Subject: Laser soldering workstation for through-hole connectors

We build car electronics and still solder the through-hole connectors by hand. We need a free-standing, enclosed laser soldering workstation with automatic wire feed. We expect to take 60 a year, in the middle price range.

The boards measure 100 x 190 x 1.6 mm and are soldered from above, with components up to 14 mm tall underneath. The long edges are free for 5 mm and the short ones for 12 mm. From the board's middle, a 3 mm tooling hole lies at (40, 89) mm and a 3 mm slot at (-30, -89) mm.

Travel should be 300 x 300 mm across the work and 100 mm in height, at 500 and 250 mm/s. The work holder must take 5 kg and the vertical axis a 3 kg tool. We want each joint found again within 0.05 mm and finished within 3 s. Solder wire is 0.5 to 1.2 mm thick. Some pins have tall neighbours, so wire must be able to come from any side. We need a temperature and a picture of every joint.

One standing operator loads the boards. People work all round, so it must be a Class 1 laser product to IEC 60825-1, yet the work must be visible from outside. Fumes must be drawn off and filtered. After a board change it should carry on without homing.

With everything shut it may take up 1,050 x 1,500 mm of floor and 2,000 mm of height, and weigh 300 kg at most. Two people should be able to roll it to another line, where it must stand firm. The operator's controls must bear someone leaning on them with 200 N.

We supply 230 V through a standard 10 A lead with a C13 plug, 2 kW at most, and air at 0.5 MPa in 6 mm tube. The hall reaches 35 °C in summer.

# The design

**What moves, and what stands still**

The travel decides how many boards go in at once. Two side by side, 160 mm apart, span 260 x 190 mm, which 300 x 300 mm covers. A third would need 420 mm. So there are two fixtures on a 320 mm square table.

A cross table under a fixed head would keep the laser fibre still, but the table would sweep 620 mm both ways and push the bridge's pillars more than 620 mm apart. I split the motion instead: the table runs in Y, and the head in X and Z on a fixed bridge. The table then passes between pillars with 480 mm clear, and the beam is 540 mm long.

Wire from any side means turning either the boards or the head. A 140 x 240 mm fixture sweeps a 278 mm circle, and two of those don't fit the travel. So the head turns, as a fifth axis, R.

**Three axes from one module**

X, Y and Z share one design: an aluminium channel with two size 12 profile rails, a 16 mm ball screw with preloaded nut, and a milled carriage on four blocks. The channel is extruded to its own section. Milled from solid 130 x 44 mm bar, three quarters would become chips. Each machine uses 1.3 m, or 77 m a year. Underside, rail seats and one locating shoulder are milled afterwards.

A 200 W servo at 3,000 rpm gives 500 mm/s on a 10 mm lead and 250 mm/s on 5 mm. Its 0.64 N m makes 362 N on X and Y and 724 N on Z, at 90% efficiency. If full speed is reached in 0.1 s, Y's 7 kg of carriage, table and fixtures plus 5 kg of load need 12 x 5 = 60 N, which leaves room for friction and the turning parts. Z lifts at most 9.2 kg, including a 3 kg tool on top of the present head: 90 N. A ball screw runs back under load, so Z has a spring-applied brake.

X carries about 16.6 kg. Even with all of it on the laser beam, 250 mm ahead of the rails, the moment is 41 N m. Over rails 56 mm apart and two blocks a rail, that is about 360 N a block, against a rating of several kilonewtons.

The Y motor lies beside its module behind a 1:1 belt, so the drive ends 42 mm behind the end block; in line it would take 150 mm.

**The bridge on its deck**

I don't want the gantry's accuracy to depend on a cabinet screwed together from profiles. All the axes stand on one 15 mm aluminium deck, whose three seats are faced in one set-up, and the gantry is squared there before it goes in. The deck rests on the waist rails and on a bearer under the Y module. Pockets underneath save 3.4 kg.

The pillars are 20 mm plate. Accelerating X pushes sideways with 16.6 x 5 = 83 N. With the weakest section, 44 x 20 mm, taken over the full 335 mm, the pillars sway by about 0.06 mm. That is more than the 0.05 mm allowed, so the laser may fire only after the axis has stopped and settled.

Most pieces that set the gantry's alignment are located by a dowel and a diamond pin. The pin's lands let the hole distance be 0.1 mm out without the joint binding.

**Light, wire and a head that turns**

A 1 mm pin, 10 mm long, and 20 mm of 0.8 mm solder need roughly 15 J to reach soldering heat. If a third of the light is absorbed, 50 W takes 0.9 s, so I buy a 50 W, 915 nm diode laser with a 400 µm fibre. Lenses of 50 and 63.5 mm focal length make a spot of 0.4 x 63.5 / 50 = 0.51 mm. Between them the beam is 2 x 0.17 x 50 = 17 mm wide and passes a 20 mm bore. A dichroic mirror there passes the laser and turns the light from the joint aside to a pyrometer and a camera. A cover glass in a drawer takes the spatter.

The fibre enters on the R axis, through a hollow 7075 shaft with an 18 mm bore, which also passes three cables and an air hose. Since these twist, R is limited to one turn each way. A fixed finger can't allow that, so an acetal nut travels on the shaft's thread and meets a locknut at 372° either way. With all 2.3 kg of head at 70 mm radius, reaching 720°/s in 0.2 s takes 0.7 N m; the stepper gives 1.2 N m through its 4:1 belt.

Wire runs between a hardened, grooved roller and a sprung one. The 0.5 mm groove leaves 0.5 mm wire 0.3 mm proud and 1.2 mm wire 1.15 mm, so one roller serves the whole range.

The fixture is milled, with two pins on the board's hole and slot; their unequal places allow one way on only. Components may fill 90 x 166 mm between the board's free edges. In a pocket of just that size, 8 mm corner radii would reach 3.3 mm into the corners of this area. So the pocket is 93 x 169 mm with 4 mm radii, and clears the corners by 0.46 mm. That takes a smaller cutter and some milling time, and leaves a 3.5 mm ledge under the board's long edges. The tallest connectors sink 3.2 mm into a foam pad, which presses them up against the board. Four 8 N hold-downs resist it. If a board has two connectors of 12 x 132 mm, 3,170 mm² together, the foam may push with no more than 10 kPa; with all 90 x 166 mm filled, 2.1 kPa. The foam's grade is still to be chosen by this.

**Keeping the light in**

At 60 a year I build the cabinet from 40 mm slotted aluminium profile, sawn and drilled. A welded steel frame would need a jig and machined pads for the deck, and has no slots for hinges, panes and panels. White panels are laser-cut, folded 1 mm steel. The other sheet parts are cut by laser too, and blocks and shafts are milled or turned, so none of them needs a forming tool.

The upper panes are 4 mm acrylic that filters 808 to 980 nm. Sponge rubber covers the slits round the upper doors, and a strip laps the 3 mm gap between two leaves by 10.5 mm. The deck's air slot has a baffle under it.

Each upper leaf has a coded switch. Opening one stops the laser at once and removes drive torque 0.3 s later, when the axes have braked. Encoders stay powered, so there is no homing after a board change.

**Cables, hoses and the roof's height**

The head's cables climb a pillar and run through two drag chains of 38 mm radius. The fibre wants 110 mm, so it runs under the roof and hangs in a bow to an eye on the Z slide. With Z up, about 175 mm remains between eye and fibre run, and this sets the cabinet's 1,790 mm. The fume pipe rides on the Z slide, outside everything that turns, and leads to a 90 m³/h filter unit below.

Lower door cables hang in loops between clamps, so no terminal is pulled when a leaf swings back.

**Building and servicing it**

The walls are screwed together flat, then joined by bearers, floor and corner posts, and levelling casters go under the bottom rails. The electrical bay is filled and the lower doors hung. The finished deck is lowered in from above, then come top rails, roof and upper doors. Seen from the back, the laser controller comes out by a screwed hatch on the left, the fume unit by the right-hand doors after four screws, its hose and its mains lead.

**Check against the brief**

- Floor and height: met, 953 x 1,322 x 1,795 mm over handles, stop button and roof screws.
- Mass: I budgeted 215 kg, but the parts add up to about 245 kg. Under 300 kg, to be weighed.
- Rolling and standing: four 150 kg casters with pads carry the weight. Whether two people can push it on 42 mm wheels is to be tested; they want a smooth floor.
- Travel, speeds, 5 kg and 3 kg: met.
- Boards: two at a time, and the fixture's pocket clears the full 90 x 166 mm that components may fill. Not yet met for boards with square corners: the nest's own corners have a 6 mm radius, and a board rounded by less than 5.3 mm strikes them. A 10 mm cutter, sunk 1.2 mm deep where each corner of the board lies, clears them; this isn't drawn yet, and the fixture can't be released without it.
- 0.05 mm and 3 s a joint: to be tested.
- Wire: 0.5 to 1.2 mm passes, from any side. How well 0.5 mm wire aims from a 1.3 mm needle is to be tested. It can lie 0.4 mm off the middle, so thin wire needs a finer needle, which isn't in the model yet.
- Temperature and picture: a pyrometer and a camera see every joint. Bright solder radiates little, so the readings must be calibrated on real joints before release.
- Leaning: met by the ledge; whether the touch screen's own glass bears it is to be tested. 200 N at one front corner, 280 mm out, levers about the lower of two M6 screws and puts 200 x 280 / 75 = 750 N in the upper one, which it carries easily: grade 8.8 holds 11.6 kN. At mid-span, 200 x 760 / 4 = 38,000 N mm puts roughly 85 MPa in the top's folded rear edge, against a yield of 190 MPa.
- Class 1: to be tested. A full mirror reflection could put about 10 mW/mm² on the nearest pane, 290 mm away. The panes' maker must confirm that they stop and withstand this.
- Visible work, and no homing: met.
- Fumes: filtered; capture at the joint is to be tested.
- 35 °C: to be tested. Carrying off 1 kW with 20 K of warming takes 150 m³/h from the two fans. The air then leaves at 55 °C, so each unit's permitted temperature must be checked before the fans are settled.
- Mains: the loads come to 1,740 W before losses, so 2 kW is to be measured. The currents add up to 9.8 A on a 10 A inlet, which leaves nothing for additions and barely enough for the power supply's losses. The controller must therefore never run the laser and all axes at full load together.
- Air: met, through a filter regulator with 6 mm fittings.
- Price: not costed.

Some weak spots stay open. The operator reaches about 0.6 m over the console to the far hold-downs; the buyer must say whether this suits, or the ledge gets shallower. The needle bends if the head is driven into the work, so the controller needs a lower Z limit for each fixture. The fibre's bow has only about 55 mm to spare at the far corner, an estimate to be tried on the first machine; if it falls short, more of the 5 m fibre goes into the bow.

design.py (build123d, millimetres) builds the pieces and their assembly, and ends with product, the parts list, where each made piece names the folder of its shop programs. Part 1 of 6:

FILE: design.py
"""Laser soldering workstation: a five-axis Cartesian robot in an aluminium-profile cabinet.

The fan doors face -y and the operator stands at +y. Every axis is drawn in mid stroke.
"""

from collections import defaultdict
from functools import cache, wraps
from itertools import product as combinations
from math import acos, cos, degrees, hypot, pi, radians, sin, sqrt, tan

from build123d import *


# ---------------------------------------------------------------- sizes: cabinet
WIDTH, DEPTH, HEIGHT = 920, 980, 1790
FRAME_Z = 70  # underside of the frame
WAIST_Z = 690  # middle of the waist rail
BAR, DOOR_BAR = 40, 30  # slot 8 profiles, 40 x 40 and 30 x 30
SLOT, LIP, PROFILE_WALL, PROFILE_WEB, PROFILE_R = 8.2, 2.2, 1.5, 1.8, 2
SLOT_DEPTH = {BAR: 12, DOOR_BAR: 8.5}
SLOT_ROOM = {BAR: 19.6, DOOR_BAR: 16}
CORE_THREAD = {BAR: 8, DOOR_BAR: 6}
CORE_TAP_DEPTH = 22
STRIP_W, STRIP_T, STRIP_LEG, STRIP_BARB, STRIP_GAP = 10, 1, 3.8, 0.3, 0.5
DECK_T, FLOOR_T, ROOF_T, PANEL_T, PANE_T = 15, 1.5, 1.5, 1, 4
SILL_Z, LINTEL_Z = FRAME_Z + BAR, HEIGHT - BAR
BAY_TOP, DECK_Z = WAIST_Z - BAR / 2, WAIST_Z + BAR / 2 + DECK_T
FLOOR_Z = SILL_Z + FLOOR_T
JAMB_L = LINTEL_Z - SILL_Z
POST_SCREW_Z = (320, 1000, 1560)
DECK_SCREW_U, ROOF_SCREW_U, FLOOR_SCREW_Y = 280, 250, (-380, 0, 410)
ROOF_INSET, FLOOR_LAP, SHEET_PLAY = 6, 8, 1
FOOT_T, FOOT_L, FOOT_INSET, FOOT_SCREW, CASTER_AT = 6, 120, 8, 100, 51  # caster plate, from the cabinet's corner
CASTER_H = FRAME_Z - FOOT_T

# doors
JAMB_GAP, MID_GAP, DOOR_GAP = 1, 3, 2
DOOR_Z = {"upper": (DECK_Z + DOOR_GAP, LINTEL_Z - DOOR_GAP), "lower": (SILL_Z + DOOR_GAP, BAY_TOP - DOOR_GAP)}
HINGE_L, HINGE_W, HINGE_T, HINGE_HOLE, HINGE_FROM_END, TWIN_PITCH = 47, 60, 5, 18, 56, 25
HANDLE_Z, HANDLE_PITCH, HANDLE_L, HANDLE_H, HANDLE_W, HANDLE_FOOT = 1280, 90, 108, 32, 16, 5
PANE_LAP, GASKET_BACK = 6.5, 2
BEAD, BEAD_SCREW_U = (15, 10), (-350, 0, 350)  # either side of the fixed pane's foot
ASTRAGAL_W, ASTRAGAL_T, ASTRAGAL_SCREW_Z = 42, 1.5, (800, 1240, 1680)
PANEL_FACE, PANEL_LIP, PANEL_SCREW = 2, 10, 12  # set-back of a white panel; its flange past the slot; its screws from the corner
PANEL_PLAY, SHIM = 0.5, (5.3, 15, 1.2)  # at each side of a folded panel; the washer that takes up the play over it
WALL_PANEL_SCREW_U, HATCH_DEEP, HATCH_SCREW_U, HATCH_SCREW_IN, HATCH_FOOT = 300, 9, 380, 14, 4
LIGHT_STOP = 9  # how far it reaches into an upper door's opening
FAN_U, FAN_Z, FAN_PITCH, FAN_OPENING, FAN_T = 233, 513, 105, 112, 25  # 120 mm fan
LOCK_U, LOCK_Z, LOCK_W, LOCK_H, LOCK_AXIS = 55, 378, 28, 104, 38
LOCK_CUT = (LOCK_W - 4, LOCK_H - 10)
INLET_AT, INLET_CUT, INLET_PITCH = (-305, 193), (28, 48), 40  # IEC 60320 C14 module
ROUND_AT, ROUND_THREAD = (232, 192), 20
DSUB_AT, DSUB_CUT, DSUB_SHELL, DSUB_FLANK, DSUB_PITCH = (303, 192), (42.5, 12), (41.3, 10.7), 10, 47  # D-sub 25, IEC 60807-3 shell B, mounted from the front
RECESS_U, RECESS_Z, RECESS_DEEP = (90, 355), (152, 370), 90
AIR_UNIT_AT, AIR_UNIT_PITCH, AIR_HOLE_AT = (268, 293), 34, (150, 293)
KEY_LOOP, KEY_CORD, KEY_OUT, KEY_HEAD, KEY_EYE, KEY_BLADE = 40, 1.5, 12, 20, 5, (7, 32)  # the locks' keys hang on a handle
HOSE_HOLE, CLIP_Z, CLIP_EYE, CLIP_OUT, EARTH_STUD_Z = 12, (330, 470), 14, 13, 600
JAMB_CLIPS = {"rear": (-1, 1), "right": (1,)}  # the jambs whose clamps anchor the lower leaves' cables, one at each hinged corner
DOOR_LOOP_Z, DOOR_LOOP_W, DOOR_LOOP_IN, DOOR_LOOP_LEAD = 205, 80, 125, 55  # their loops: foot, width, reach into the bay, and the run up to a clamp
CATCH_U, CATCH_PITCH, CATCH_H, CATCH_T, KEEPER_H, KEEPER_T = 90, 36, 26, 16, 14, BAR - DOOR_BAR
STRIKE_T, STRIKE_W, STRIKE_H, CAM_W, CAM_T, CAM_PLAY = 2, 40, 44, 20, 4, 1
BOLT_U, BOLT_D, BOLT_OUT, BOLT_CATCH, BOLT_STROKE = 60, 8, 15.5, 10, 13  # holds a left lower leaf to the waist rail

# ledge and console
LEDGE, LEDGE_TOP_T, CHEEK_T, CONSOLE_T = 280, 3, 10, 1.2
LEDGE_RIB = 24  # the folds that stiffen the top's rear edge and the console's upper edge
CONSOLE_FRONT_Z, CONSOLE_ROOT_Z, CONSOLE_INSET = 612, 540, 3
CHEEK_BACK_Z, CHEEK_TOP_Y, CHEEK_UNDER_Y, CHEEK_SLEEVE = (570, 645), (60, 190), (50, 230), (6.4, 10)
LEDGE_SCREW_Y = (25, 220)
SCREEN_CUT, SCREEN_SCREWS, SCREEN_Y = (250, 170), (266, 150), 122
BUTTON_Z, BUTTON_X, BUTTON_D = 642, {"Stop button": -250, "Start button": -150, "Reset button": -90}, 22
CONSOLE_HOLE, CONSOLE_HOLE_AT = 32, (130, 615)

# ---------------------------------------------------------------- sizes: gantry
STROKE = {"x": 300, "y": 300, "z": 100}
LEAD = {"x": 10, "y": 10, "z": 5}
BEAM_Y, BEAM_AHEAD = 60, 100  # the laser beam, and how far it stands ahead of the Z carriage
SEAT_DEEP, SEAT_MARGIN = 0.5, 6  # the deck is faced where the Y module and the pillars stand
SEAT_Z = DECK_Z - SEAT_DEEP
DECK_POCKET, DECK_POCKET_AT, DECK_POCKET_DEEP = (170, 460, 20), (195, 170), 8  # in its underside, where it carries nothing
X_AXIS_Z = SEAT_Z + 400
LEAD_IN = 0.5
DIAMOND_PRESS, DIAMOND_PLAY = 0.02, 0.05  # a diamond pin's p6 shank is this much over its H7 hole, and its head this much under
DIAMOND_LAND = 0.2  # the width of its lands, over the diameter
COLLAR_OVER, COLLAR_T, COLLAR_ROOM = 1.5, 1, 0.3  # its collar: how much wider than the pin, how thick

# linear module: x along the stroke toward the motor, z up from its base
BED_T, BED_INSIDE, BED_WALL, BED_H, BED_FOOT = 8, 43, 4, 44, 65
BED_STOCK, BED_RELIEF, RAIL_PAD_Y, DATUM_H = 0.5, 1, (13, 37), 1.5  # milled off the underside; the floor under the rails' pads; the first rail's shoulder
FOOT_HOLE_Y, FOOT_HOLE_X, FOOT_DOWEL_IN, SENSOR_Y, SENSOR_PITCH, HOME_BACK = 56, (100, 210), 75, 57, 19, 28
RAIL_Y, RAIL_W, RAIL_H, RAIL_PITCH, RAIL_GAP, RUNNER_X, RUNNER_H, RUNNER_PITCH = 28, 12, 8, 25, 5, 24, 13, 20  # MGN12H
SCREW_Z, SCREW_D, NUT_D, NUT_L, NUT_FLANGE, NUT_PCD = 39, 16, 28, {10: 47, 5: 40}, 10, 38  # SFU16; the nut's length by its lead
CARRIAGE_L, CARRIAGE_W, CARRIAGE_WAIST, WING_Z, CHANNEL_Z, PAD_Z, RUNNER_SEAT_Z = 110, 112, 84, 46, 57, 74, 48
PAD_HOLE = (35, 49)
OVERTRAVEL, BUFFER_D, BUFFER_L, BUFFER_Y = 3, 15, 22, -33
END_W, END_TOP, FIXED_T, FLOAT_T, END_SCREW_Y, END_DOWEL_Y, COVER_SCREW_IN = 85, 60, 24, 12, 30, 18, 6
FIXED_BEARING, FLOAT_BEARING = (12, 28, 8), (10, 26, 8)  # 7001 and 6000: bore, outside, width
CAP_D, CAP_T, CAP_SPIGOT, CAP_GAP, CAP_PCD, SPACER_L, LOCKNUT_T, DRIVE_END = 42, 4, 1, 0.3, 35, 8, 7, 36
MOUNT_L, MOUNT_W, MOUNT_HOLE, COUPLING_AT, COUPLING_L, COUPLING_SCREWS = 70, 70, (28, 13), 24, 32, (6, 25)
SERVO, SERVO_PILOT, SERVO_PCD, SERVO_SHAFT, SERVO_FLANGE = 60, 50, 70, (14, 30), 7
SERVO_L = {"Servo motor": 80, "Brake servo motor": 116}
COVER_T, COVER_W, FLAG_T, FLAG_W, FLAG_Z, FLAG_HOLE = 2, 82, 1.5, 24, (21, 62), (7, 54)
GUARD_T, GUARD_DEEP, GUARD_SCREW_PITCH, PRESS = 1, 42, 44, 0.01  # the belt guard; how tight a bearing ring is pressed, k5 or N7
BELT_PLATE_T, BELT_CENTRES, BELT_TAKE_UP, PULLEY_AT, PULLEY_D = 10, 110, 3, 16, 30.7  # HTD 5M, 20 teeth

# bridge, table and fixtures
ADAPTER_T, SLIDE_T, BEAM_T, BEAM_L, TABLE, TABLE_T = 12, 10, 20, 540, 320, 10
Z_BASE_Y = BEAM_Y - BEAM_AHEAD - PAD_Z
X_BASE_Y = Z_BASE_Y - ADAPTER_T - PAD_Z
BRIDGE_TOP = X_AXIS_Z + BED_FOOT
PILLAR_X, PILLAR_T, PILLAR_FOOT, PILLAR_HEAD, PILLAR_HEEL, PILLAR_SCREW, BEAM_SCREW_Z = 250, 20, 130, 60, 40, 45, 35
PILLAR_WINDOW, PILLAR_WINDOW_AT = (240, 45, 12), (45, 180)  # length, width and radius; behind the front edge and above the deck
FIXTURE_X, FIXTURE, FIXTURE_T, FIXTURE_SCREW_Y, FIXTURE_SUNK, FIXTURE_PIN_X = 80, (140, 240), 25, 110, 8, 40
WORK, WORK_T, WORK_PARTS = (100, 190), 1.6, 14  # the board that is soldered, and how far its components hang under it
WORK_LEDGE, WORK_ROOM, WORK_PLAY, NEST_DEEP, BACKING_T = (3.5, 10.5), 22, 0.4, 1.2, 10
TOOLING_PINS, TOOLING_D, TOOLING_SUNK = ((40, 89), (-30, -89)), 3, 5  # unequal, so that a board goes on one way only
HOLD_DOWN_AT, HOLD_DOWN_REACH, HOLD_DOWN_H = (57, 55), 11, 7.5
ROOM = WORK[0] - 2 * WORK_LEDGE[0], WORK[1] - 2 * WORK_LEDGE[1], 4  # 1.5 wider all round than the components' area, so that its round corners clear it
FIXTURE_POCKETS = {  # width, length, corner radius and depth
    "room for the components": (*ROOM, WORK_ROOM),
    "finger holds": (WORK[0] + 28, 24, 10, 9),
    "nest": (WORK[0] + WORK_PLAY, WORK[1] + WORK_PLAY, 6, NEST_DEEP),
}
TABLE_Z = SEAT_Z + PAD_Z + TABLE_T
WORK_Z = TABLE_Z + FIXTURE_T - NEST_DEEP + WORK_T  # the face that is soldered
FOCUS_SPARE = 13  # the stroke that is left under it, to find the focus
FOCUS_Z = WORK_Z + STROKE["z"] / 2 - FOCUS_SPARE
GLAND_AT, FUME_GLAND_AT, GLAND_D = (-330, -250), (270, -130), 60
BREATHER_AT, BREATHER, BAFFLE_LAP, BAFFLE_GAP, BAFFLE_T, BAFFLE_HOLE_IN = (-350, 120), (40, 380), 35, 20, 1, 10  # air for the work chamber
CHAIN_W, CHAIN_H, CHAIN_R, CHAIN_WALL, CHAIN_END, CHAIN_HOLE, CHAIN_SPARE = 50, 20, 38, 2.5, 20, 12, 20
BRACKET_T, TRAY_LIP, Z_CHAIN_X, Z_BRACKET_SCREW, X_BRACKET_T, X_BRACKET_W = 2, 24, -100, (-44, 15), 3, 68

# R axis: its origin is on the beam, under the shaft's flange
HEAD_H = 285  # from the focus up to there
FLANGE_D, FLANGE_T, R_SHOULDER, R_BORE, R_TOP, R_PITCH = 76, 10, 28.5, 18, 107, 1.5
R_BEARING, R_HOUSING_Z, R_HOUSING_W, R_HOUSING_SCREW = (25, 37, 7), (16, 56), 64, (22, 10)  # 6805
R_SLEEVE_WALL, R_LIP, R_PROUD, R_SLIP, R_CAP_D, R_CAP_T, R_CAP_PCD = 2, 3, 0.2, 0.01, 58, 2, 48
R_SPACER_T, R_PULLEY_H, R_PULLEYS, R_CENTRES, R_MOTOR_Z = 5, 16, (50.4, 12.2), 58, 82  # GT2, 80 and 20 teeth
R_RANGE, R_LOCKNUT_D, R_LOCKNUT_T, STOP_NUT_D, STOP_NUT_T, STOP_POST, STOP_POST_Y = 372, 38, 9, 36, 8, (4.3, 8, 20), -27  # degrees to each stop
R_BRACKET_W, R_BRACKET_SCREW, R_TAKE_UP, R_SENSOR_Y = 70, (28, 100), 4, -43
STEPPER, STEPPER_PITCH, STEPPER_PILOT, STEPPER_SHAFT = 42, 31, 22, (5, 24)  # NEMA 17
SLIDE_MID = R_HOUSING_Z[0] + CARRIAGE_L / 2
Z_AXIS_Z = FOCUS_Z + HEAD_H + SLIDE_MID

# mast and fume pipe, on the Z slide
MAST_T, MAST_X, MAST_TOP, MAST_ROOT, MAST_SCREW_PITCH = 10, (36, 58), 390, 46, 12
EYE_T, EYE_D, EYE_HOLE = 3, 40, 24
PIPE_CLAMP, PIPE_CLAMP_PITCH, PIPE_CLAMP_SUNK = (71, 30, 58), 52, 12  # DIN 3015-1, group 5
FUME_X, FUME_D, FUME_WALL, FUME_BEND, FUME_TOP, FUME_MOUTH = 162, 40, 1.5, 60, 420, (70, 42)  # its top and its mouth, from the focus
FUME_Y = SLIDE_T - BEAM_AHEAD + MAST_T + PIPE_CLAMP[2] / 2  # from the beam

# optical head: its origin is the focus
OPTIC, OPTIC_Z, MIRROR_Z, OPTIC_BORE, OPTIC_PCD, PORT_D = 50, 105, 130, 30.1, 43, 14
HEAD_PLATE_T, HEAD_SCREW_X, HEAD_DOWEL_X, HEAD_PLATE_X, HEAD_SHELF_Z, HEAD_HOLE_Z = 8, 15, 7, (36, 76), 194, 258
OPTIC_SCREW, OPTIC_DOWEL_Z, PORT_SCREW = (10, 10), (114, 145), (14.5, 12.5)
BARREL_D, BARREL_Z, BARREL_FLANGE, BARREL_PILOT, CLEAR_D = 36, 55, 5, 5, 22
LENS_D, LENS_EDGE, LENS_SPACER_L, RING_T, RING_THREAD, RING_PITCH = 25.4, 4, 4, 5, 27, 0.75
COLLIMATOR_FLANGE, COLLIMATOR_BORE, BACK_FOCUS = 49, 20, 44
FIBRE_MOUNT, FIBRE_MOUNT_T, FIBRE_TRIM, TRIM_ANGLES = (24, 22), 8, 1, (90, 210, 330)  # a cone that three set screws shift this far, and hold down
SMA_THREAD, SMA_PITCH, FERRULE, SMA_NOSE, FIBRE_PLUG_L = 6.35, 0.706, (3.17, 9.8), 7.3, 45  # SMA 905, 1/4-36 UNS
HOLDER_D, HOLDER_WALL, HOLDER_SLOT, MIRROR_T = 30, 3, (4.05, 8), 2
NOSE_D, NOSE_Z, NOSE_TIP, NOSE_CONE, JET_Z, JET_ANGLE = 46, (40, 62), (10, 13, 25), 30, 45.5, 135
DRAWER_W, DRAWER_T, DRAWER_Y, DRAWER_KEY, DRAWER_PIN_D, GLASS_D, GLASS_T, GLASS_PLAY = 30, 4, (-23, 45), (2, 1.3), 3, 23, 2, 0.8
SPIDER_Z, SPIDER_T, SPIDER_HUB, SPIDER_ARM, ROD_AT, ROD_D, ROD_Z = 72, 8, 48, 16, (46, 9), 6, (36, 96)
CLAMP_D, CLAMP_L, NEEDLE_ANGLE, NEEDLE_END = 14, 26, 45, 88

# wire feeder, in the head's coordinates
FEED_T, FEED_X, FEED_HALF, FEED_DEEP, FEED_SIDE, FEED_SCREW = 1.5, (26, 96), 42, 26, 18, (31, 25)
ROLLER_AT, ROLLER_D, ROLLER_Y, ROLLER_SCREW_Y, WIRE_D, GROOVE_W, GROOVE_DEEP = (58, 150), 12, (-20.5, -5), -16.5, 0.8, 0.5, 0.2
PINCH_BEARING = (4, 13, 5)  # 624
LEVER_X, LEVER_Y, LEVER_Z, PIVOT_AT, PIVOT_D, SPRING_Z, SPRING_D, SPRING_WIRE, SPRING_SEAT = (65.5, 80), (-21, -13), (118, 184), (73.5, 177), 6, 125, 6, 0.7, 2
SPRING_COILS, SPRING_FREE = 9, 19
GUIDE_HEAD, GUIDE_L, GUIDE_TUBE, GUIDE_SOCKET, GUIDE_BORE, GUIDE_MOUTH = (9, 5), 34, 2.5, 20, 1.5, 2.6
REEL_AT, REEL_D, REEL_W, REEL_BORE, REEL_COLLAR, WIRE_SENSOR_Z, WIRE_SENSOR_X = (50, 250), 55, 36, 19, 3, 207, (52, 70)

# ---------------------------------------------------------------- sizes: equipment bay
PLATE_Y, PLATE_W, PLATE_T, PLATE_FLANGE, PLATE_SCREW_X = -190, 680, 1.5, 30, (-300, -100, 100, 300)
DRIVE_Z, LANE_Z, DIN_Z, DIN_X, DIN_W, DIN_H = 470, 400, 270, (-220, 320), 35, 7.5  # underside of the upper row; cable lane; TS 35 rail
BOARD, BOARD_T, BOARD_R, BOARD_HOLE_IN, BOARD_X, STANDOFF = (180, 100), 1.6, 3, 5, 232, 10
BOARD_PLUGS = {"x": 5, "y": 5, "z": 5, "head": 6, "start": 2, "pedal": 2, "pressure": 3, "brake": 2, "valve": 2, "relay": 2, "supply": 2}  # ways, along its lower edge
BOARD_PROPS = (0, 45), (0, -31)  # posts near the plugs
WAY_PITCH, PLUG_GAP, RIBBON_AT = 3.5, 2.9, (-24, 38)
EARTH_AT, FRAME_EARTH_Y, DECK_EARTH_AT = (-300, 160), -360, (-130, -380)
VENT, VENT_PITCH, VENT_COUNT, VENT_X, VENT_Y = (8, 50), 18, 16, 215, (-320, 415)  # air intakes in the floor: under the drives, and beyond the laser
UNDER_UNIT, AIRWAY, AIRWAY_AT = 50, (240, 64), ((-110, 162), (170, 162))  # land round the window under each floor unit; windows in the plate
FIBRE_D, FIBRE_BEND, FIBRE_CLIP_X, FIBRE_Y, FIBRE_DROP, FIBRE_BOW_X = 6, 110, (-140, -70), -400, 14, 150  # under the roof
HOSE_D, HOSE_BEND, HOSE_DROP, HOSE_FALL_AT, SPIGOT_L = 44, 135, 35, (320, -300), 25  # the fume hose
# screwed to the plate: width, height and depth of the case, and the x of each copy
PLATE_UNITS = {
    "Servo drive": ((45, 150, 140), (-250, -190, -130)),
    "Stepper driver": ((34, 100, 76), (-72, -26)),
    "Motion controller": ((110, 110, 60), (62,)),
    "Mains filter": ((56, 84, 45), (-290,)),
    "Fume filter": ((200, 150, 240), (215,)),
    "Air valve": ((40, 70, 50), (170,)),
    "Pressure switch": ((30, 40, 45), (250,)),
}
PLATE_ROW = {"Mains filter": 228, "Fume filter": 480, "Air valve": 340, "Pressure switch": 340}
BEHIND_PLATE = ("Fume filter", "Air valve", "Pressure switch")
EAR, EAR_HOLE, EAR_T = 20, 15, 2
# on the rail
DIN_UNITS = {
    "Breaker": ((36, 85, 70), (-195,)),
    "Mains terminals": ((62, 48, 42), (-140,)),
    "Contactor": ((45, 75, 80), (-83, -36)),
    "Safety relay": ((45, 99, 114), (15, 63)),
    "Power supply": ((63, 125, 113), (130,)),
    "Supply terminals": ((104, 48, 42), (240,)),
}
STOP_RELAY, GUARD_RELAY = 0, 1  # which safety relay is which
# on the floor: length, width, height, and where its middle stands
FLOOR_UNITS = {
    "Laser controller": ((330, 400, 133), (-215, 130)),
    "Laser source": ((280, 230, 150), (190, 20)),
    "Computer": ((230, 150, 70), (175, 290)),
}

# ---------------------------------------------------------------- standard sizes
PITCH = {2.5: 0.45, 3: 0.5, 4: 0.7, 5: 0.8, 6: 1, 8: 1.25, 12: 1.75}
CLEARANCE = {3: 3.4, 4: 4.5, 5: 5.5, 6: 6.6, 8: 9}
CAP_HEAD = {3: 5.5, 4: 7, 5: 8.5, 6: 10, 8: 13}
COUNTERBORE = {3: 6, 4: 8, 5: 9.5, 6: 11, 8: 14}
HEX_KEY = {3: 2.5, 4: 3, 5: 4, 6: 5, 8: 6}
NUT = {3: (5.5, 2.4), 4: (7, 3.2), 5: (8, 4.7), 6: (10, 5.2)}
LOCKNUT_H = {4: 5, 5: 6.2}
CLINCH_HOLE, STUD_HOLE = 5.4, 4  # for M4 self-clinching nuts and studs
WASHER = {3: (3.2, 7, 0.5), 4: (4.3, 9, 0.8), 5: (5.3, 10, 1)}
DRILL_POINT = 0.3  # height of a 118 degree point, over the diameter

X, Y, Z = Vector(1, 0, 0), Vector(0, 1, 0), Vector(0, 0, 1)
HERE = Location()
CUT = Mode.SUBTRACT
FROM_BASE = (Align.CENTER, Align.CENTER, Align.MIN)

# ---------------------------------------------------------------- parts list and hole charts
PIECES, HOLES, THREADS = {}, defaultdict(list), defaultdict(list)
drawing = []  # the piece whose function is running


def listed(name, entry):
    """Enters a piece in the parts list; its solid is built once."""
    def enter(make):
        @cache
        @wraps(make)
        def build():
            drawing.append(name)
            part = make()
            drawing.pop()
            return part
        PIECES[name], build.piece = entry, name
        return build
    return enter


def made(name, material, finish):
    return listed(name, {"folder": name.lower().replace(" ", "_"), "material": material, "finish": finish})


def bought(name, sold_as, finish, grams, **more):
    return listed(name, {"bought": sold_as, "finish": finish, "grams": grams, **more})


EXTRUDED, PLATE, SHEET_STEEL, GALVANISED = "aluminium 6063-T6", "aluminium 6061-T6", "steel DC01", "galvanised steel DX51D"
SHEET_ALUMINIUM, STAINLESS = "aluminium 5052-H32", "stainless steel 304"
SATIN, BLACK, WHITE, ZINC = "aluminium", "black anodised aluminium", "#e8e8e6 paint", "zinc steel"
AMBER, BLACK_PLASTIC, GREY_PLASTIC = "#241404 translucent plastic", "black plastic", "light grey plastic"


# ---------------------------------------------------------------- features
def both(size):
    return -size, size


def grid(xs, ys, zs):
    """All points with these coordinates; each is a number or several."""
    return [Vector(p) for p in combinations(*(v if isinstance(v, (tuple, list)) else (v,) for v in (xs, ys, zs)))]


def facing(at, out, along=None):
    """The place at a point whose z points out, and whose x points along."""
    return Location(Plane(at, x_dir=along, z_dir=out))


def block(xs, ys, zs, mode=Mode.ADD):
    with Locations(tuple((a + b) / 2 for a, b in (xs, ys, zs))):
        Box(*(abs(b - a) for a, b in (xs, ys, zs)), mode=mode)


def boss(spots, way, d, length, mode=Mode.ADD):
    with Locations(*(facing(at, way) for at in spots)):
        Cylinder(d / 2, length, align=FROM_BASE, mode=mode)


def half_section(points):
    """The sketch that is revolved about z, from (diameter, z) corners."""
    with BuildSketch(Plane.XZ) as sketch:
        with BuildLine():
            Polyline(*((d / 2, z) for d, z in points), close=True)
        make_face()
    return sketch.sketch


def outline(plane, points, radius=0):
    """A polygon on a plane, its corners rounded."""
    with BuildSketch(plane) as sketch:
        with BuildLine():
            Polyline(*points, close=True)
        make_face()
        if radius:
            fillet(sketch.vertices(), radius)
    return sketch.sketch


def thread(start, end, d, pitch=None, male=False):
    THREADS[drawing[-1]].append({"male": male, "d": d, "pitch": pitch or PITCH[d], "from": Vector(start), "to": Vector(end)})


def holes(spots, into, wall, blind, **entry):
    """Cuts holes whose wall runs through (diameter, depth) corners, and charts them; a blind one ends in the drill's point."""
    d, depth = wall[-1]
    tool = Solid.revolve(half_section([(0, 0), *wall, (0, depth + blind * DRILL_POINT * d)]).face(), 360, Axis.Z)
    with Locations(*(facing(at, into) for at in spots)):
        add(tool, mode=CUT)
    HOLES[drawing[-1]] += [{"at": Vector(at), "along": into, "d": d, "depth": depth, "blind": blind, **entry} for at in spots]


def drill(spots, into, d, depth, blind=False):
    holes(spots, into, [(d, 0), (d, depth)], blind)


def ream(spots, into, d, depth, blind=False):
    core = round(d - 0.1, 1)
    holes(spots, into, [(d, 0), (d, depth)] + blind * [(core, depth), (core, depth + 1)], blind, ream=d, ream_depth=depth)


def collar_seats(pairs, into, d):
    """The second hole of each pair takes a diamond pin. Its collar bears on the drill's cone, and the piece that it locates shuts it in."""
    drill(pairs[1::2], into, d + COLLAR_OVER + COLLAR_ROOM, round(COLLAR_T + COLLAR_ROOM * (1 - DRILL_POINT), 1), blind=True)


def tap(spots, into, m, depth, blind=False, pitch=None):
    pitch = pitch or PITCH[m]
    core = round(m - pitch + 0.01, 1)
    holes(spots, into, [(m, 0), (m, depth)] + blind * [(core, depth), (core, depth + 3 * pitch)], blind, tap=m, tap_depth=depth, pitch=pitch)
    for at in spots:
        thread(at, Vector(at) + into * depth, m, pitch)


def counterbore(spots, into, m, depth, sunk):
    holes(spots, into, [(COUNTERBORE[m], 0), (COUNTERBORE[m], sunk), (CLEARANCE[m], sunk), (CLEARANCE[m], depth)], False, counterbore=COUNTERBORE[m], sunk=sunk)


def countersink(spots, into, m, depth):
    head, d = round(2.24 * m, 2), CLEARANCE[m]  # ISO 10642
    holes(spots, into, [(head, 0), (d, (head - d) / 2), (d, depth)], False, countersink=head)


def flange(start, end, out, up, leg, t, angle=90):
    """Folds a leg up from the sheet's edge start-end, which lies on the inside face. The inside radius is t."""
    start, end, a = Vector(start), Vector(end), radians(angle)
    arc = lambda r, turn: Vector(r * sin(turn), t - r * cos(turn))
    run = Vector(cos(a), sin(a)) * leg
    with BuildSketch(Plane(start, x_dir=out, z_dir=out.cross(up))) as section:
        with BuildLine():
            ThreePointArc(arc(t, 0), arc(t, a / 2), arc(t, a))
            Polyline(arc(t, a), arc(t, a) + run, arc(2 * t, a) + run, arc(2 * t, a))
            ThreePointArc(arc(2 * t, a), arc(2 * t, a / 2), arc(2 * t, 0))
            Line(arc(2 * t, 0), arc(t, 0))
        make_face()
    extrude(section.sketch, (end - start).length, dir=(end - start).normalized())


def tray(xs, zs, face, deep, t, way=1):
    """A sheet whose outside is at y = face, with four flanges folded along y, to these outside sizes."""
    (x0, x1), (z0, z1), y = (xs[0] + 2 * t, xs[1] - 2 * t), (zs[0] + 2 * t, zs[1] - 2 * t), face + way * t
    block((x0, x1), (face, y), (z0, z1))
    for x, out in ((x0, -X), (x1, X)):
        flange((x, y, z0), (x, y, z1), out, Y * way, deep - 2 * t, t)
    for z, out in ((z0, -Z), (z1, Z)):
        flange((x0, y, z), (x1, y, z), out, Y * way, deep - 2 * t, t)


def about(centre, size):
    return centre - size / 2, centre + size / 2


def seat(at, into, d, depth, fit=True):
    """A bored seat with its lead-in."""
    holes([at], into, [(d + 2 * LEAD_IN, 0), (d, LEAD_IN), (d, depth)], False, seat=True, fit=fit)


def bolt_circle(d):
    """The two coordinates of four holes at 45 degrees on a circle."""
    return both(d / 2 / sqrt(2))


def ring(bore, outside, low, high):
    revolve(half_section([(bore, low), (outside, low), (outside, high), (bore, high)]), Axis.Z)


def wall_place(turn, span):
    return Rot(0, 0, turn) * Pos(0, -(WIDTH + DEPTH - span) / 2)


# ---------------------------------------------------------------- profiles; each runs along z from 0, its outer face toward -y
def slot_corners(size):
    """One T-slot, in the -y face of a profile about the origin."""
    mouth, room, face, floor = SLOT / 2, SLOT_ROOM[size] / 2, -size / 2, SLOT_DEPTH[size] - size / 2
    web = PROFILE_WEB / sqrt(2)
    half = [(mouth, face), (mouth, face + LIP), (room, face + LIP), (room, -room - web), (-floor - web, floor)]
    return half + [(-x, y) for x, y in reversed(half)]


def core_hole(size):
    return round(CORE_THREAD[size] - PITCH[CORE_THREAD[size]] + 0.01, 1)


@cache
def square_section(size):
    void = (size - SLOT_ROOM[size]) / 2 - 2 * PROFILE_WALL
    pitch = size - 2 * PROFILE_WALL - void
    with BuildSketch() as section:
        RectangleRounded(size, size, PROFILE_R)
        with PolarLocations(0, 4):
            Polygon(*slot_corners(size), align=None, mode=CUT)
        with GridLocations(pitch, pitch, 2, 2):
            Rectangle(void, void, mode=CUT)
        Circle(core_hole(size) / 2, mode=CUT)
    return section.sketch


@cache
def round_section():
    """The quarter-round post about its core, slots toward -x and -y."""
    corner, wall, core = -BAR / 2, PROFILE_WALL + 0.3, 6.5
    room = SLOT_ROOM[BAR] / 2 + wall
    half = [(BAR, corner + wall), (room, corner + wall), (room, -room + 1), (core, -core + 1), (core, 2)]
    with BuildSketch() as void:
        Polygon((BAR, BAR), *[(y, x) for x, y in half], *reversed(half), align=None)
        with Locations((corner, corner)):
            Circle(BAR - wall, mode=Mode.INTERSECT)
    with BuildSketch() as section:
        Rectangle(BAR, BAR)
        with Locations((corner, corner)):
            Circle(BAR, mode=Mode.INTERSECT)
        with PolarLocations(0, 2, -90, 180):
            Polygon(*slot_corners(BAR), align=None, mode=CUT)
        add(void.sketch, mode=CUT)
        with Locations((corner + PROFILE_WALL, corner + PROFILE_WALL)):
            size = (BAR - SLOT_ROOM[BAR]) / 2 - 2 * PROFILE_WALL
            Rectangle(size, size, align=Align.MIN, mode=CUT)
        Circle(core_hole(BAR) / 2, mode=CUT)
    return section.sketch


@cache
def strip_section():
    """A cap on two barbed legs that spring in behind the slot's lips; y = 0 is the profile's face."""
    leg = SLOT / 2 - 0.1
    barb = SLOT / 2 + STRIP_BARB
    half = [(STRIP_W / 2, -STRIP_T), (STRIP_W / 2, 0), (leg, 0), (leg, LIP), (barb, LIP), (leg - 0.2, STRIP_LEG), (leg - STRIP_T, STRIP_LEG), (leg - STRIP_T, 0)]
    return outline(Plane.XY, half + [(-x, y) for x, y in reversed(half)])


def tap_ends(size, length):
    tap([(0, 0, 0)], Z, CORE_THREAD[size], CORE_TAP_DEPTH)
    tap([(0, 0, length)], -Z, CORE_THREAD[size], CORE_TAP_DEPTH)


def cross_screws(size, zs, into, m):
    """Holes for screws across a profile: the head passes the lips and bears on the slot's floor."""
    spots = [Vector(0, 0, z) - into * size / 2 for z in zs]
    drill(spots, into, COUNTERBORE[m], LIP + 0.5, blind=True)
    drill(spots, into, CLEARANCE[m], size)


def rail_length(span):
    return span - 2 * BAR


def opening(span):
    return span - 4 * BAR


def leaf_u(span):
    """From a door leaf's meeting edge to its hinge edge, measured from the wall's middle."""
    return MID_GAP / 2, opening(span) / 2 - JAMB_GAP


def light_u(span):
    """The same, inside the leaf's frame."""
    return leaf_u(span)[0] + DOOR_BAR, leaf_u(span)[1] - DOOR_BAR


def light_z(level):
    return DOOR_Z[level][0] + DOOR_BAR, DOOR_Z[level][1] - DOOR_BAR


def hinge_z(level):
    return DOOR_Z[level][0] + HINGE_FROM_END, DOOR_Z[level][1] - HINGE_FROM_END


def extent(ends):
    return ends[1] - ends[0]


@made("Post", EXTRUDED, SATIN)
def make_post():
    with BuildPart() as post:
        extrude(round_section(), HEIGHT - FRAME_Z)
        tap([(0, 0, 0)], Z, CORE_THREAD[BAR], CORE_TAP_DEPTH)
    return post.part


def jamb(cheek_screws=()):
    """The post is on its +x side."""
    with BuildPart() as bar:
        extrude(square_section(BAR), JAMB_L)
        tap_ends(BAR, JAMB_L)
        cross_screws(BAR, [WAIST_Z - SILL_Z], -X, 8)
        cross_screws(BAR, [z - SILL_Z for z in POST_SCREW_Z], X, 6)
        for z in cheek_screws:
            cross_screws(BAR, [z - SILL_Z], Y, 6)
            drill([(0, BAR / 2, z - SILL_Z)], -Y, COUNTERBORE[6], LIP + 0.5, blind=True)
    return bar.part


@made("Jamb", EXTRUDED, SATIN)
def make_jamb():
    return jamb()


@made("Ledge jamb", EXTRUDED, SATIN)
def make_ledge_jamb():
    return jamb(CHEEK_BACK_Z)


def rail(length, over_jambs=False, bearer=False):
    """A rail that is screwed onto the jambs' ends from +x, or that is tapped to stand between two bars."""
    with BuildPart() as bar:
        extrude(square_section(BAR), length)
        if over_jambs:
            cross_screws(BAR, [BAR / 2, length - BAR / 2], -X, 8)
        else:
            tap_ends(BAR, length)
        if bearer:
            cross_screws(BAR, [length / 2], Y, 8)
    return bar.part


@made("Bottom rail", EXTRUDED, SATIN)
def make_bottom_rail():
    return rail(rail_length(WIDTH), over_jambs=True, bearer=True)


@made("Top rail", EXTRUDED, SATIN)
def make_top_rail():
    return rail(rail_length(WIDTH), over_jambs=True)


@made("Side rail", EXTRUDED, SATIN)
def make_side_rail():
    return rail(rail_length(DEPTH), over_jambs=True)


@made("Waist rail", EXTRUDED, SATIN)
def make_waist_rail():
    return rail(opening(WIDTH), bearer=True)


@made("Side waist rail", EXTRUDED, SATIN)
def make_side_waist_rail():
    return rail(opening(DEPTH))


@made("Bearer", EXTRUDED, SATIN)
def make_bearer():
    return rail(rail_length(DEPTH))


@made("Ledge rail", EXTRUDED, SATIN)
def make_ledge_rail():
    return rail(opening(WIDTH))


@made("Ledge arm", EXTRUDED, SATIN)
def make_ledge_arm():
    """z runs out from the cabinet and +y is up; the front rail's screw goes in from either side."""
    with BuildPart() as arm:
        extrude(square_section(BAR), LEDGE)
        cross_screws(BAR, CHEEK_TOP_Y, -Y, 6)
        drill(grid(0, -BAR / 2, CHEEK_TOP_Y), Y, COUNTERBORE[6], LIP + 0.5, blind=True)  # for the cheek's sleeves
        cross_screws(BAR, [LEDGE - BAR / 2], -X, 8)
        drill([(-BAR / 2, 0, LEDGE - BAR / 2)], X, COUNTERBORE[8], LIP + 0.5, blind=True)
    return arm.part


def stile(level):
    length = extent(DOOR_Z[level])
    with BuildPart() as bar:
        extrude(square_section(DOOR_BAR), length)
        cross_screws(DOOR_BAR, [DOOR_BAR / 2, length - DOOR_BAR / 2], -X, 6)
    return bar.part


@made("Upper stile", EXTRUDED, SATIN)
def make_upper_stile():
    return stile("upper")


@made("Lower stile", EXTRUDED, SATIN)
def make_lower_stile():
    return stile("lower")


def door_rail(span):
    with BuildPart() as bar:
        extrude(square_section(DOOR_BAR), extent(light_u(span)))
        tap_ends(DOOR_BAR, extent(light_u(span)))
    return bar.part


@made("Door rail", EXTRUDED, SATIN)
def make_door_rail():
    return door_rail(WIDTH)


@made("Side door rail", EXTRUDED, SATIN)
def make_side_door_rail():
    return door_rail(DEPTH)


# Slot strips fill the outer slots between hinges and handles: the run that each one fills.
STRIP_RUN = {
    "Rail strip": rail_length(WIDTH),
    "Side rail strip": rail_length(DEPTH),
    "Waist strip": opening(WIDTH),
    "Side waist strip": opening(DEPTH),
    "Door rail strip": extent(light_u(WIDTH)),
    "Side door rail strip": extent(light_u(DEPTH)),
    "End strip": HINGE_FROM_END - HINGE_L / 2,
    "Upper hinge strip": extent(hinge_z("upper")) - HINGE_L,
    "Lower hinge strip": extent(hinge_z("lower")) - HINGE_L,
    "Deck strip": hinge_z("upper")[0] - hinge_z("lower")[1] - HINGE_L,
    "Lower stile strip": extent(DOOR_Z["lower"]),
    "Strip under handle": HANDLE_Z - HANDLE_L / 2 - DOOR_Z["upper"][0],
    "Strip over handle": DOOR_Z["upper"][1] - HANDLE_Z - HANDLE_L / 2,
    "Handle strip": 2 * HANDLE_PITCH - HANDLE_L,
    "Jamb strip": JAMB_L,
    "Ledge strip": LEDGE,
}


def strip(name):
    with BuildPart() as cover:
        extrude(strip_section(), STRIP_RUN[name] - 2 * STRIP_GAP, dir=Z)
    return cover.part


@made("Rail strip", "PVC", BLACK_PLASTIC)
def make_rail_strip():
    return strip("Rail strip")


@made("Side rail strip", "PVC", BLACK_PLASTIC)
def make_side_rail_strip():
    return strip("Side rail strip")


@made("Waist strip", "PVC", BLACK_PLASTIC)
def make_waist_strip():
    return strip("Waist strip")


@made("Side waist strip", "PVC", BLACK_PLASTIC)
def make_side_waist_strip():
    return strip("Side waist strip")


@made("Door rail strip", "PVC", BLACK_PLASTIC)
def make_door_rail_strip():
    return strip("Door rail strip")


@made("Side door rail strip", "PVC", BLACK_PLASTIC)
def make_side_door_rail_strip():
    return strip("Side door rail strip")


@made("Upper hinge strip", "PVC", BLACK_PLASTIC)
def make_upper_hinge_strip():
    return strip("Upper hinge strip")


@made("Lower hinge strip", "PVC", BLACK_PLASTIC)
def make_lower_hinge_strip():
    return strip("Lower hinge strip")


@made("Deck strip", "PVC", BLACK_PLASTIC)
def make_deck_strip():
    return strip("Deck strip")


@made("Lower stile strip", "PVC", BLACK_PLASTIC)
def make_lower_stile_strip():
    return strip("Lower stile strip")


@made("Strip under handle", "PVC", BLACK_PLASTIC)
def make_strip_under_handle():
    return strip("Strip under handle")


@made("Strip over handle", "PVC", BLACK_PLASTIC)
def make_strip_over_handle():
    return strip("Strip over handle")


@made("Handle strip", "PVC", BLACK_PLASTIC)
def make_handle_strip():
    return strip("Handle strip")


@made("Jamb strip", "PVC", BLACK_PLASTIC)
def make_jamb_strip():
    return strip("Jamb strip")


@made("Ledge strip", "PVC", BLACK_PLASTIC)
def make_ledge_strip():
    return strip("Ledge strip")


@bought("End strip", "PVC cover strip for slot 8, offcut 31.5 long", BLACK_PLASTIC, 0.8, material="PVC")
def make_end_strip():
    return strip("End strip")


# ---------------------------------------------------------------- panes and panels, in their wall: x along it from its middle, y inward from its face, z up from the floor
def pane(width, height):
    """Laser filter acrylic, certified for 808 to 980 nm; it lies about the origin."""
    with BuildPart() as sheet:
        with BuildSketch(Plane.XY.offset(-PANE_T / 2)):
            Rectangle(width, height)
        extrude(amount=PANE_T)
    return sheet.part


def leaf_pane(span):
    return extent(light_u(span)) + 2 * PANE_LAP, extent(light_z("upper")) + 2 * PANE_LAP


WALL_PANE = opening(DEPTH) + 2 * PANE_LAP, LINTEL_Z - DECK_Z + PANE_LAP - GASKET_BACK


@made("Door pane", "acrylic", AMBER)
def make_door_pane():
    return pane(*leaf_pane(WIDTH))


@made("Side door pane", "acrylic", AMBER)
def make_side_door_pane():
    return pane(*leaf_pane(DEPTH))


@made("Wall pane", "acrylic", AMBER)
def make_wall_pane():
    return pane(*WALL_PANE)


BEAD_Y = about(BAR / 2, SLOT + BEAD[0])


def bead_screws(ys):
    return grid(BEAD_SCREW_U, ys, DECK_Z + BEAD[1])


@made("Glazing bead", EXTRUDED, SATIN)
def make_glazing_bead():
    """Two of them make the slot in which the fixed pane stands on the deck."""
    with BuildPart() as bead:
        block(both(opening(DEPTH) / 2 - SHEET_PLAY), both(BEAD[0] / 2), (DECK_Z, DECK_Z + BEAD[1]))
        drill(bead_screws(0), -Z, CLEARANCE[4], BEAD[1])
    return bead.part


ASTRAGAL_SCREWS = grid(-(MID_GAP + DOOR_BAR) / 2, DOOR_BAR + ASTRAGAL_T, ASTRAGAL_SCREW_Z)


@made("Astragal", SHEET_ALUMINIUM, "black paint")
def make_astragal():
    """Inside a left upper leaf: it covers the gap between the leaves, from the light stop below to that above."""
    with BuildPart() as cover:
        with BuildSketch(Plane.XZ.offset(-DOOR_BAR)):
            with Locations((ASTRAGAL_W / 2 - DOOR_BAR, sum(DOOR_Z["upper"]) / 2)):
                RectangleRounded(ASTRAGAL_W, LINTEL_Z - DECK_Z - 2 * LIGHT_STOP, 3)
        extrude(amount=-ASTRAGAL_T)
        drill(ASTRAGAL_SCREWS, -Y, CLEARANCE[5], ASTRAGAL_T)
    return cover.part


def folded_size(us, zs):
    """The outside of a panel for this opening: it stands on the lower rail, with play at its sides and over it."""
    return (us[0] + PANEL_PLAY, us[1] - PANEL_PLAY), (zs[0], zs[1] - SHIM[2])


def panel_screws(us, zs, bar):
    """The screws through the bottom and top flanges of a panel between these rails, with the way in which they go."""
    return [(grid(us, bar / 2, zs[0] + PANEL_T), -Z), (grid(us, bar / 2, zs[1] - SHIM[2] - PANEL_T), Z)]


def leaf_panel_u(span, side):
    return sorted(side * u for u in light_u(span))


def leaf_panel_screws(span, side):
    left, right = leaf_panel_u(span, side)
    return panel_screws((left + PANEL_SCREW, right - PANEL_SCREW), light_z("lower"), DOOR_BAR)


def wall_panel_screws():
    return panel_screws(both(WALL_PANEL_SCREW_U), (SILL_Z, BAY_TOP), BAR)


def leaf_stud(span, side):
    """A panel's earth stud: where its head lies in the side flange, and the way it points"""
    return Vector(side * (light_u(span)[1] - PANEL_PLAY), DOOR_BAR / 2, EARTH_STUD_Z), X * -side


FRONT_STUD = Vector(opening(WIDTH) / 2 - PANEL_PLAY, BAR / 2, EARTH_STUD_Z), -X
HATCH_STUD = Vector(HATCH_SCREW_U, PANEL_FACE, EARTH_STUD_Z), Y
HATCH_SCREWS = grid(both(HATCH_SCREW_U), PANEL_FACE, (SILL_Z + HATCH_SCREW_IN, BAY_TOP - HATCH_SCREW_IN))


def stud_hole(at, way):
    drill([at], way, STUD_HOLE, PANEL_T)


def leaf_panel(span, side):
    tray(*folded_size(leaf_panel_u(span, side), light_z("lower")), PANEL_FACE, DOOR_BAR / 2 + PANEL_LIP - PANEL_FACE, PANEL_T)
    for spots, way in leaf_panel_screws(span, side):
        drill(spots, way, CLEARANCE[5], PANEL_T)
    stud_hole(*leaf_stud(span, side))


def on_panel(u, z):
    return Vector(u, PANEL_FACE, z)


def panel_window(at, size):
    block(about(at[0], size[0]), (PANEL_FACE, PANEL_FACE + PANEL_T), about(at[1], size[1]), CUT)


def d_shape(plane, size, radius):
    """A D-sub's outline, its wide side up."""
    (wide, high), flank = size, radians(DSUB_FLANK)
    long = wide / 2 + radius * (tan(pi / 4 + flank / 2) - 1)
    short = long - high * tan(flank)
    return outline(plane, [(-short, -high / 2), (short, -high / 2), (long, high / 2), (-long, high / 2)], radius)


def fan_screws(side):
    return grid(about(side * FAN_U, FAN_PITCH), PANEL_FACE, about(FAN_Z, FAN_PITCH))


def fan_opening(side):
    drill([on_panel(side * FAN_U, FAN_Z)], Y, FAN_OPENING, PANEL_T)
    drill(fan_screws(side), Y, CLEARANCE[4], PANEL_T)


def ear_screws(at, pitch):
    return grid(about(at[0], pitch), PANEL_FACE, at[1])


@made("Inlet door panel", SHEET_STEEL, WHITE)
def make_inlet_door_panel():
    with BuildPart() as panel:
        leaf_panel(WIDTH, -1)
        fan_opening(-1)
        panel_window(INLET_AT, INLET_CUT)
        drill(ear_screws(INLET_AT, INLET_PITCH), Y, CLEARANCE[3], PANEL_T)
    return panel.part


@made("Lock door panel", SHEET_STEEL, WHITE)
def make_lock_door_panel():
    with BuildPart() as panel:
        leaf_panel(WIDTH, 1)
        fan_opening(1)
        panel_window((LOCK_U, LOCK_Z), LOCK_CUT)
        extrude(d_shape(Plane(on_panel(*DSUB_AT), x_dir=X, z_dir=-Y), DSUB_CUT, 2.5), PANEL_T, dir=Y, mode=CUT)
        drill(ear_screws(DSUB_AT, DSUB_PITCH), Y, CLEARANCE[3], PANEL_T)
        drill([on_panel(*ROUND_AT)], Y, ROUND_THREAD + 0.3, PANEL_T)
    return panel.part


@made("Side door panel", SHEET_STEEL, WHITE)
def make_side_door_panel():
    with BuildPart() as panel:
        leaf_panel(DEPTH, -1)
    return panel.part


@made("Recess door panel", SHEET_STEEL, WHITE)
def make_recess_door_panel():
    with BuildPart() as panel:
        leaf_panel(DEPTH, 1)
        panel_window((LOCK_U, LOCK_Z), LOCK_CUT)
        block(RECESS_U, (PANEL_FACE, PANEL_FACE + PANEL_T), RECESS_Z, CUT)
    return panel.part


RECESS_BACK = PANEL_FACE + RECESS_DEEP
AIR_UNIT_SCREWS = grid(about(AIR_UNIT_AT[0], AIR_UNIT_PITCH), RECESS_BACK, AIR_UNIT_AT[1] + 22)


@made("Recess box", SHEET_STEEL, WHITE)
def make_recess_box():
    """Stitch welded behind the window of its panel."""
    with BuildPart() as box:
        grown = [(a - PANEL_T, b + PANEL_T) for a, b in (RECESS_U, RECESS_Z)]
        tray(*grown, RECESS_BACK + PANEL_T, RECESS_DEEP, PANEL_T, way=-1)
        drill(AIR_UNIT_SCREWS, Y, CLEARANCE[4], PANEL_T)
        drill([(AIR_HOLE_AT[0], RECESS_BACK, AIR_HOLE_AT[1])], Y, HOSE_HOLE, PANEL_T)
    return box.part


@made("Wall panel", SHEET_STEEL, WHITE)
def make_wall_panel():
    """A hatch that is unscrewed from outside: the laser controller goes in and out by it."""
    with BuildPart() as panel:
        tray(both(opening(DEPTH) / 2 - PANEL_PLAY), (SILL_Z + PANEL_PLAY, BAY_TOP - PANEL_PLAY), PANEL_FACE, HATCH_DEEP, PANEL_T)
        drill(HATCH_SCREWS, Y, CLEARANCE[5], PANEL_T)
        stud_hole(*HATCH_STUD)
    return panel.part


@made("Front panel", SHEET_STEEL, WHITE)
def make_front_panel():
    with BuildPart() as panel:
        tray(*folded_size(both(opening(WIDTH) / 2), (SILL_Z, BAY_TOP)), PANEL_FACE, BAR / 2 + PANEL_LIP - PANEL_FACE, PANEL_T)
        for spots, way in wall_panel_screws():
            drill(spots, way, CLEARANCE[5], PANEL_T)
        stud_hole(*FRONT_STUD)
        drill([on_panel(*CONSOLE_HOLE_AT)], Y, CONSOLE_HOLE, PANEL_T)
    return panel.part

STRIKE_SCREWS = grid(-(MID_GAP + DOOR_BAR) / 2, DOOR_BAR + STRIKE_T, about(LOCK_Z + LOCK_AXIS, TWIN_PITCH))


@made("Lock strike", SHEET_STEEL, ZINC)
def make_lock_strike():
    """On the left leaf: the right leaf shuts on it, and the lock's cam turns in behind it."""
    with BuildPart() as strike:
        with BuildSketch(Plane.XZ.offset(-DOOR_BAR)):
            with Locations((STRIKE_W / 2 - DOOR_BAR, LOCK_Z + LOCK_AXIS)):
                RectangleRounded(STRIKE_W, STRIKE_H, 2)
        extrude(amount=-STRIKE_T)
        drill(STRIKE_SCREWS, -Y, CLEARANCE[5], STRIKE_T)
    return strike.part


# ---------------------------------------------------------------- ledge; in the front wall's coordinates, so it stands out toward -y
LEDGE_U = opening(WIDTH) / 2 + BAR / 2
CONSOLE_SLOPE = Vector(0, LEDGE - CONSOLE_INSET - CONSOLE_T, CONSOLE_ROOT_Z - CONSOLE_FRONT_Z).normalized()  # down the underside
CONSOLE_UP = X.cross(CONSOLE_SLOPE)
CONSOLE_KNEE = Vector(0, CONSOLE_INSET + CONSOLE_T - LEDGE, CONSOLE_FRONT_Z)


def console_screws(us):
    """On the cheek's edges, with the way in."""
    under = [CONSOLE_KNEE + CONSOLE_SLOPE * s + X * u for s in CHEEK_UNDER_Y for u in us]
    return [(under, CONSOLE_UP), (grid(us, CONSOLE_KNEE.Y, BUTTON_Z), Y)]


@made("Ledge cheek", PLATE, WHITE)
def make_ledge_cheek():
    knee = CONSOLE_KNEE
    with BuildPart() as cheek:
        corners = [(0, BAY_TOP), (knee.Y, BAY_TOP), (knee.Y, knee.Z + 3), (knee.Y + CONSOLE_SLOPE.Y * 3, knee.Z + CONSOLE_SLOPE.Z * 3), (0, CONSOLE_ROOT_Z)]
        extrude(outline(Plane.YZ, corners), CHEEK_T / 2, both=True)
        tap(grid(0, 0, CHEEK_BACK_Z), -Y, 6, 15, blind=True)
        tap(grid(0, [-y for y in CHEEK_TOP_Y], BAY_TOP), -Z, 6, 15, blind=True)
        for spots, way in console_screws([0]):
            tap(spots, way, 4, 10, blind=True)
    return cheek.part


@made("Console cover", SHEET_STEEL, WHITE)
def make_console_cover():
    half, t, y = LEDGE_U + BAR / 2, CONSOLE_T, CONSOLE_KNEE.Y
    turn = acos(-CONSOLE_SLOPE.Z)
    setback, top, rib = t * tan(turn / 2), BAY_TOP - SHEET_PLAY - 2 * t, LEDGE_U - CHEEK_T / 2 - SHEET_PLAY
    with BuildPart() as cover:
        block(both(half), (y - t, y), (CONSOLE_FRONT_Z + setback, top))
        flange((-rib, y, top), (rib, y, top), Z, Y, LEDGE_RIB, t)
        leg = (-y - SHEET_PLAY) / CONSOLE_SLOPE.Y - setback
        flange((-half, y, CONSOLE_FRONT_Z + setback), (half, y, CONSOLE_FRONT_Z + setback), -Z, Y, leg, t, degrees(turn))
        for spots, way in console_screws(both(LEDGE_U)):
            drill(spots, -way, CLEARANCE[4], t)
        drill(grid(list(BUTTON_X.values()), y, BUTTON_Z), -Y, BUTTON_D + 0.3, t)  # IEC 60947-5-1 D22
    return cover.part


LEDGE_TOP_Z = WAIST_Z + BAR / 2 + LEDGE_TOP_T
LEDGE_TOP_SCREWS = grid(both(LEDGE_U), [-y for y in LEDGE_SCREW_Y], LEDGE_TOP_Z)
SCREEN_HOLES = grid(both(SCREEN_SCREWS[0] / 2), about(-SCREEN_Y, SCREEN_SCREWS[1]), LEDGE_TOP_Z)


@made("Ledge top", SHEET_ALUMINIUM, "dark grey paint")
def make_ledge_top():
    t, rib = LEDGE_TOP_T, LEDGE_U - BAR / 2 - SHEET_PLAY
    back = SHEET_PLAY + 2 * t
    with BuildPart() as top:
        with BuildSketch(Plane.XY.offset(LEDGE_TOP_Z)):
            with Locations((0, -(LEDGE + back) / 2)):
                RectangleRounded(2 * LEDGE_U + BAR, LEDGE - back, 3)
            with Locations((0, -SCREEN_Y)):
                RectangleRounded(*SCREEN_CUT, 2, mode=CUT)
        extrude(amount=-t)
        flange((-rib, -back, LEDGE_TOP_Z - t), (rib, -back, LEDGE_TOP_Z - t), Y, -Z, LEDGE_RIB, t)
        drill(LEDGE_TOP_SCREWS, -Z, CLEARANCE[6], t)
        drill(SCREEN_HOLES, -Z, CLINCH_HOLE, t)
    return top.part


# ---------------------------------------------------------------- caster plate and roof
FOOT_SCREWS = [Vector(BAR / 2, FOOT_SCREW, CASTER_H), Vector(FOOT_SCREW, BAR / 2, CASTER_H)]


@made("Caster plate", "mild steel S235", ZINC)
def make_caster_plate():
    """Its origin is the cabinet's corner on the floor."""
    near, wide = FOOT_INSET, BAR - FOOT_INSET / 2
    with BuildPart() as plate:
        corners = [(near, 2.5 * near), (2.5 * near, near), (FOOT_L, near), (FOOT_L, wide), (wide, FOOT_L), (near, FOOT_L)]
        extrude(outline(Plane.XY.offset(CASTER_H), corners, 4), FOOT_T, dir=Z)
        countersink(FOOT_SCREWS, Z, 6, FOOT_T)
        tap([(CASTER_AT, CASTER_AT, CASTER_H)], Z, 12, FOOT_T)
    return plate.part


def round_the_walls(u, z):
    """Two points on the middle line of each wall's rails."""
    return grid(both(u), both((DEPTH - BAR) / 2), z) + grid(both((WIDTH - BAR) / 2), both(u), z)


HOSE_RISE, HOSE_FALL = Vector(FUME_X, BEAM_Y + FUME_Y, HEIGHT), Vector(*HOSE_FALL_AT, HEIGHT)
FIBRE_CLIPS, HOSE_HANGER = grid(FIBRE_CLIP_X, FIBRE_Y, HEIGHT), (HOSE_RISE + HOSE_FALL) / 2
HANGER_SCREWS = [at + Z * ROOF_T for at in (*FIBRE_CLIPS, HOSE_HANGER)]


@made("Roof", SHEET_ALUMINIUM, WHITE)
def make_roof():
    half_x, half_y = WIDTH / 2 - ROOF_INSET, DEPTH / 2 - ROOF_INSET
    with BuildPart() as roof:
        with BuildSketch(Plane.XY.offset(HEIGHT)):
            Rectangle(2 * half_x, 2 * half_y)
            with GridLocations(WIDTH, DEPTH, 2, 2):
                Rectangle(2 * (BAR + SHEET_PLAY), 2 * (BAR + SHEET_PLAY), mode=CUT)
        extrude(amount=ROOF_T)
        drill(round_the_walls(ROOF_SCREW_U, HEIGHT + ROOF_T), -Z, CLEARANCE[6], ROOF_T)
        drill(HANGER_SCREWS, -Z, CLEARANCE[4], ROOF_T)
    return roof.part


# ---------------------------------------------------------------- linear module
def half_room(stroke):
    """From the middle of the stroke to an end block."""
    return (CARRIAGE_L + stroke) / 2 + OVERTRAVEL + BUFFER_L


def foot_holes(stroke):
    return grid([x for size in FOOT_HOLE_X if size < half_room(stroke) for x in both(size)], both(FOOT_HOLE_Y), BED_T)


def foot_dowels(stroke):
    return grid(both(half_room(stroke) - FOOT_DOWEL_IN), -FOOT_HOLE_Y, 0)


def rail_half(stroke):
    return half_room(stroke) - RAIL_GAP


def rail_holes(stroke):
    """Half a pitch from each end of the rail."""
    return [(k + 0.5) * RAIL_PITCH - rail_half(stroke) for k in range(round(2 * rail_half(stroke) / RAIL_PITCH))]


def sensor_spots(stroke):
    """Far limit, home, near limit."""
    limit = (stroke + FLAG_W) / 2 + 1
    return grid((-limit, limit - HOME_BACK, limit), SENSOR_Y, BED_T)


def sensor_screws(stroke):
    return [at + X * x for at in sensor_spots(stroke) for x in both(SENSOR_PITCH / 2)]


def end_middles(stroke):
    """Of the floating block and the fixed one."""
    return -half_room(stroke) - FLOAT_T / 2, half_room(stroke) + FIXED_T / 2


def end_screws(stroke):
    return grid(end_middles(stroke), both(END_SCREW_Y), 0)


def end_dowels(xs):
    return grid(xs, both(END_DOWEL_Y), BED_T)


def cover_screws(stroke):
    return grid(both(half_room(stroke) + COVER_SCREW_IN), both(END_SCREW_Y), END_TOP + COVER_T)


DATUM_Y = RAIL_Y + RAIL_W / 2


def bed_ends(stroke):
    return -half_room(stroke) - FLOAT_T, half_room(stroke) + FIXED_T
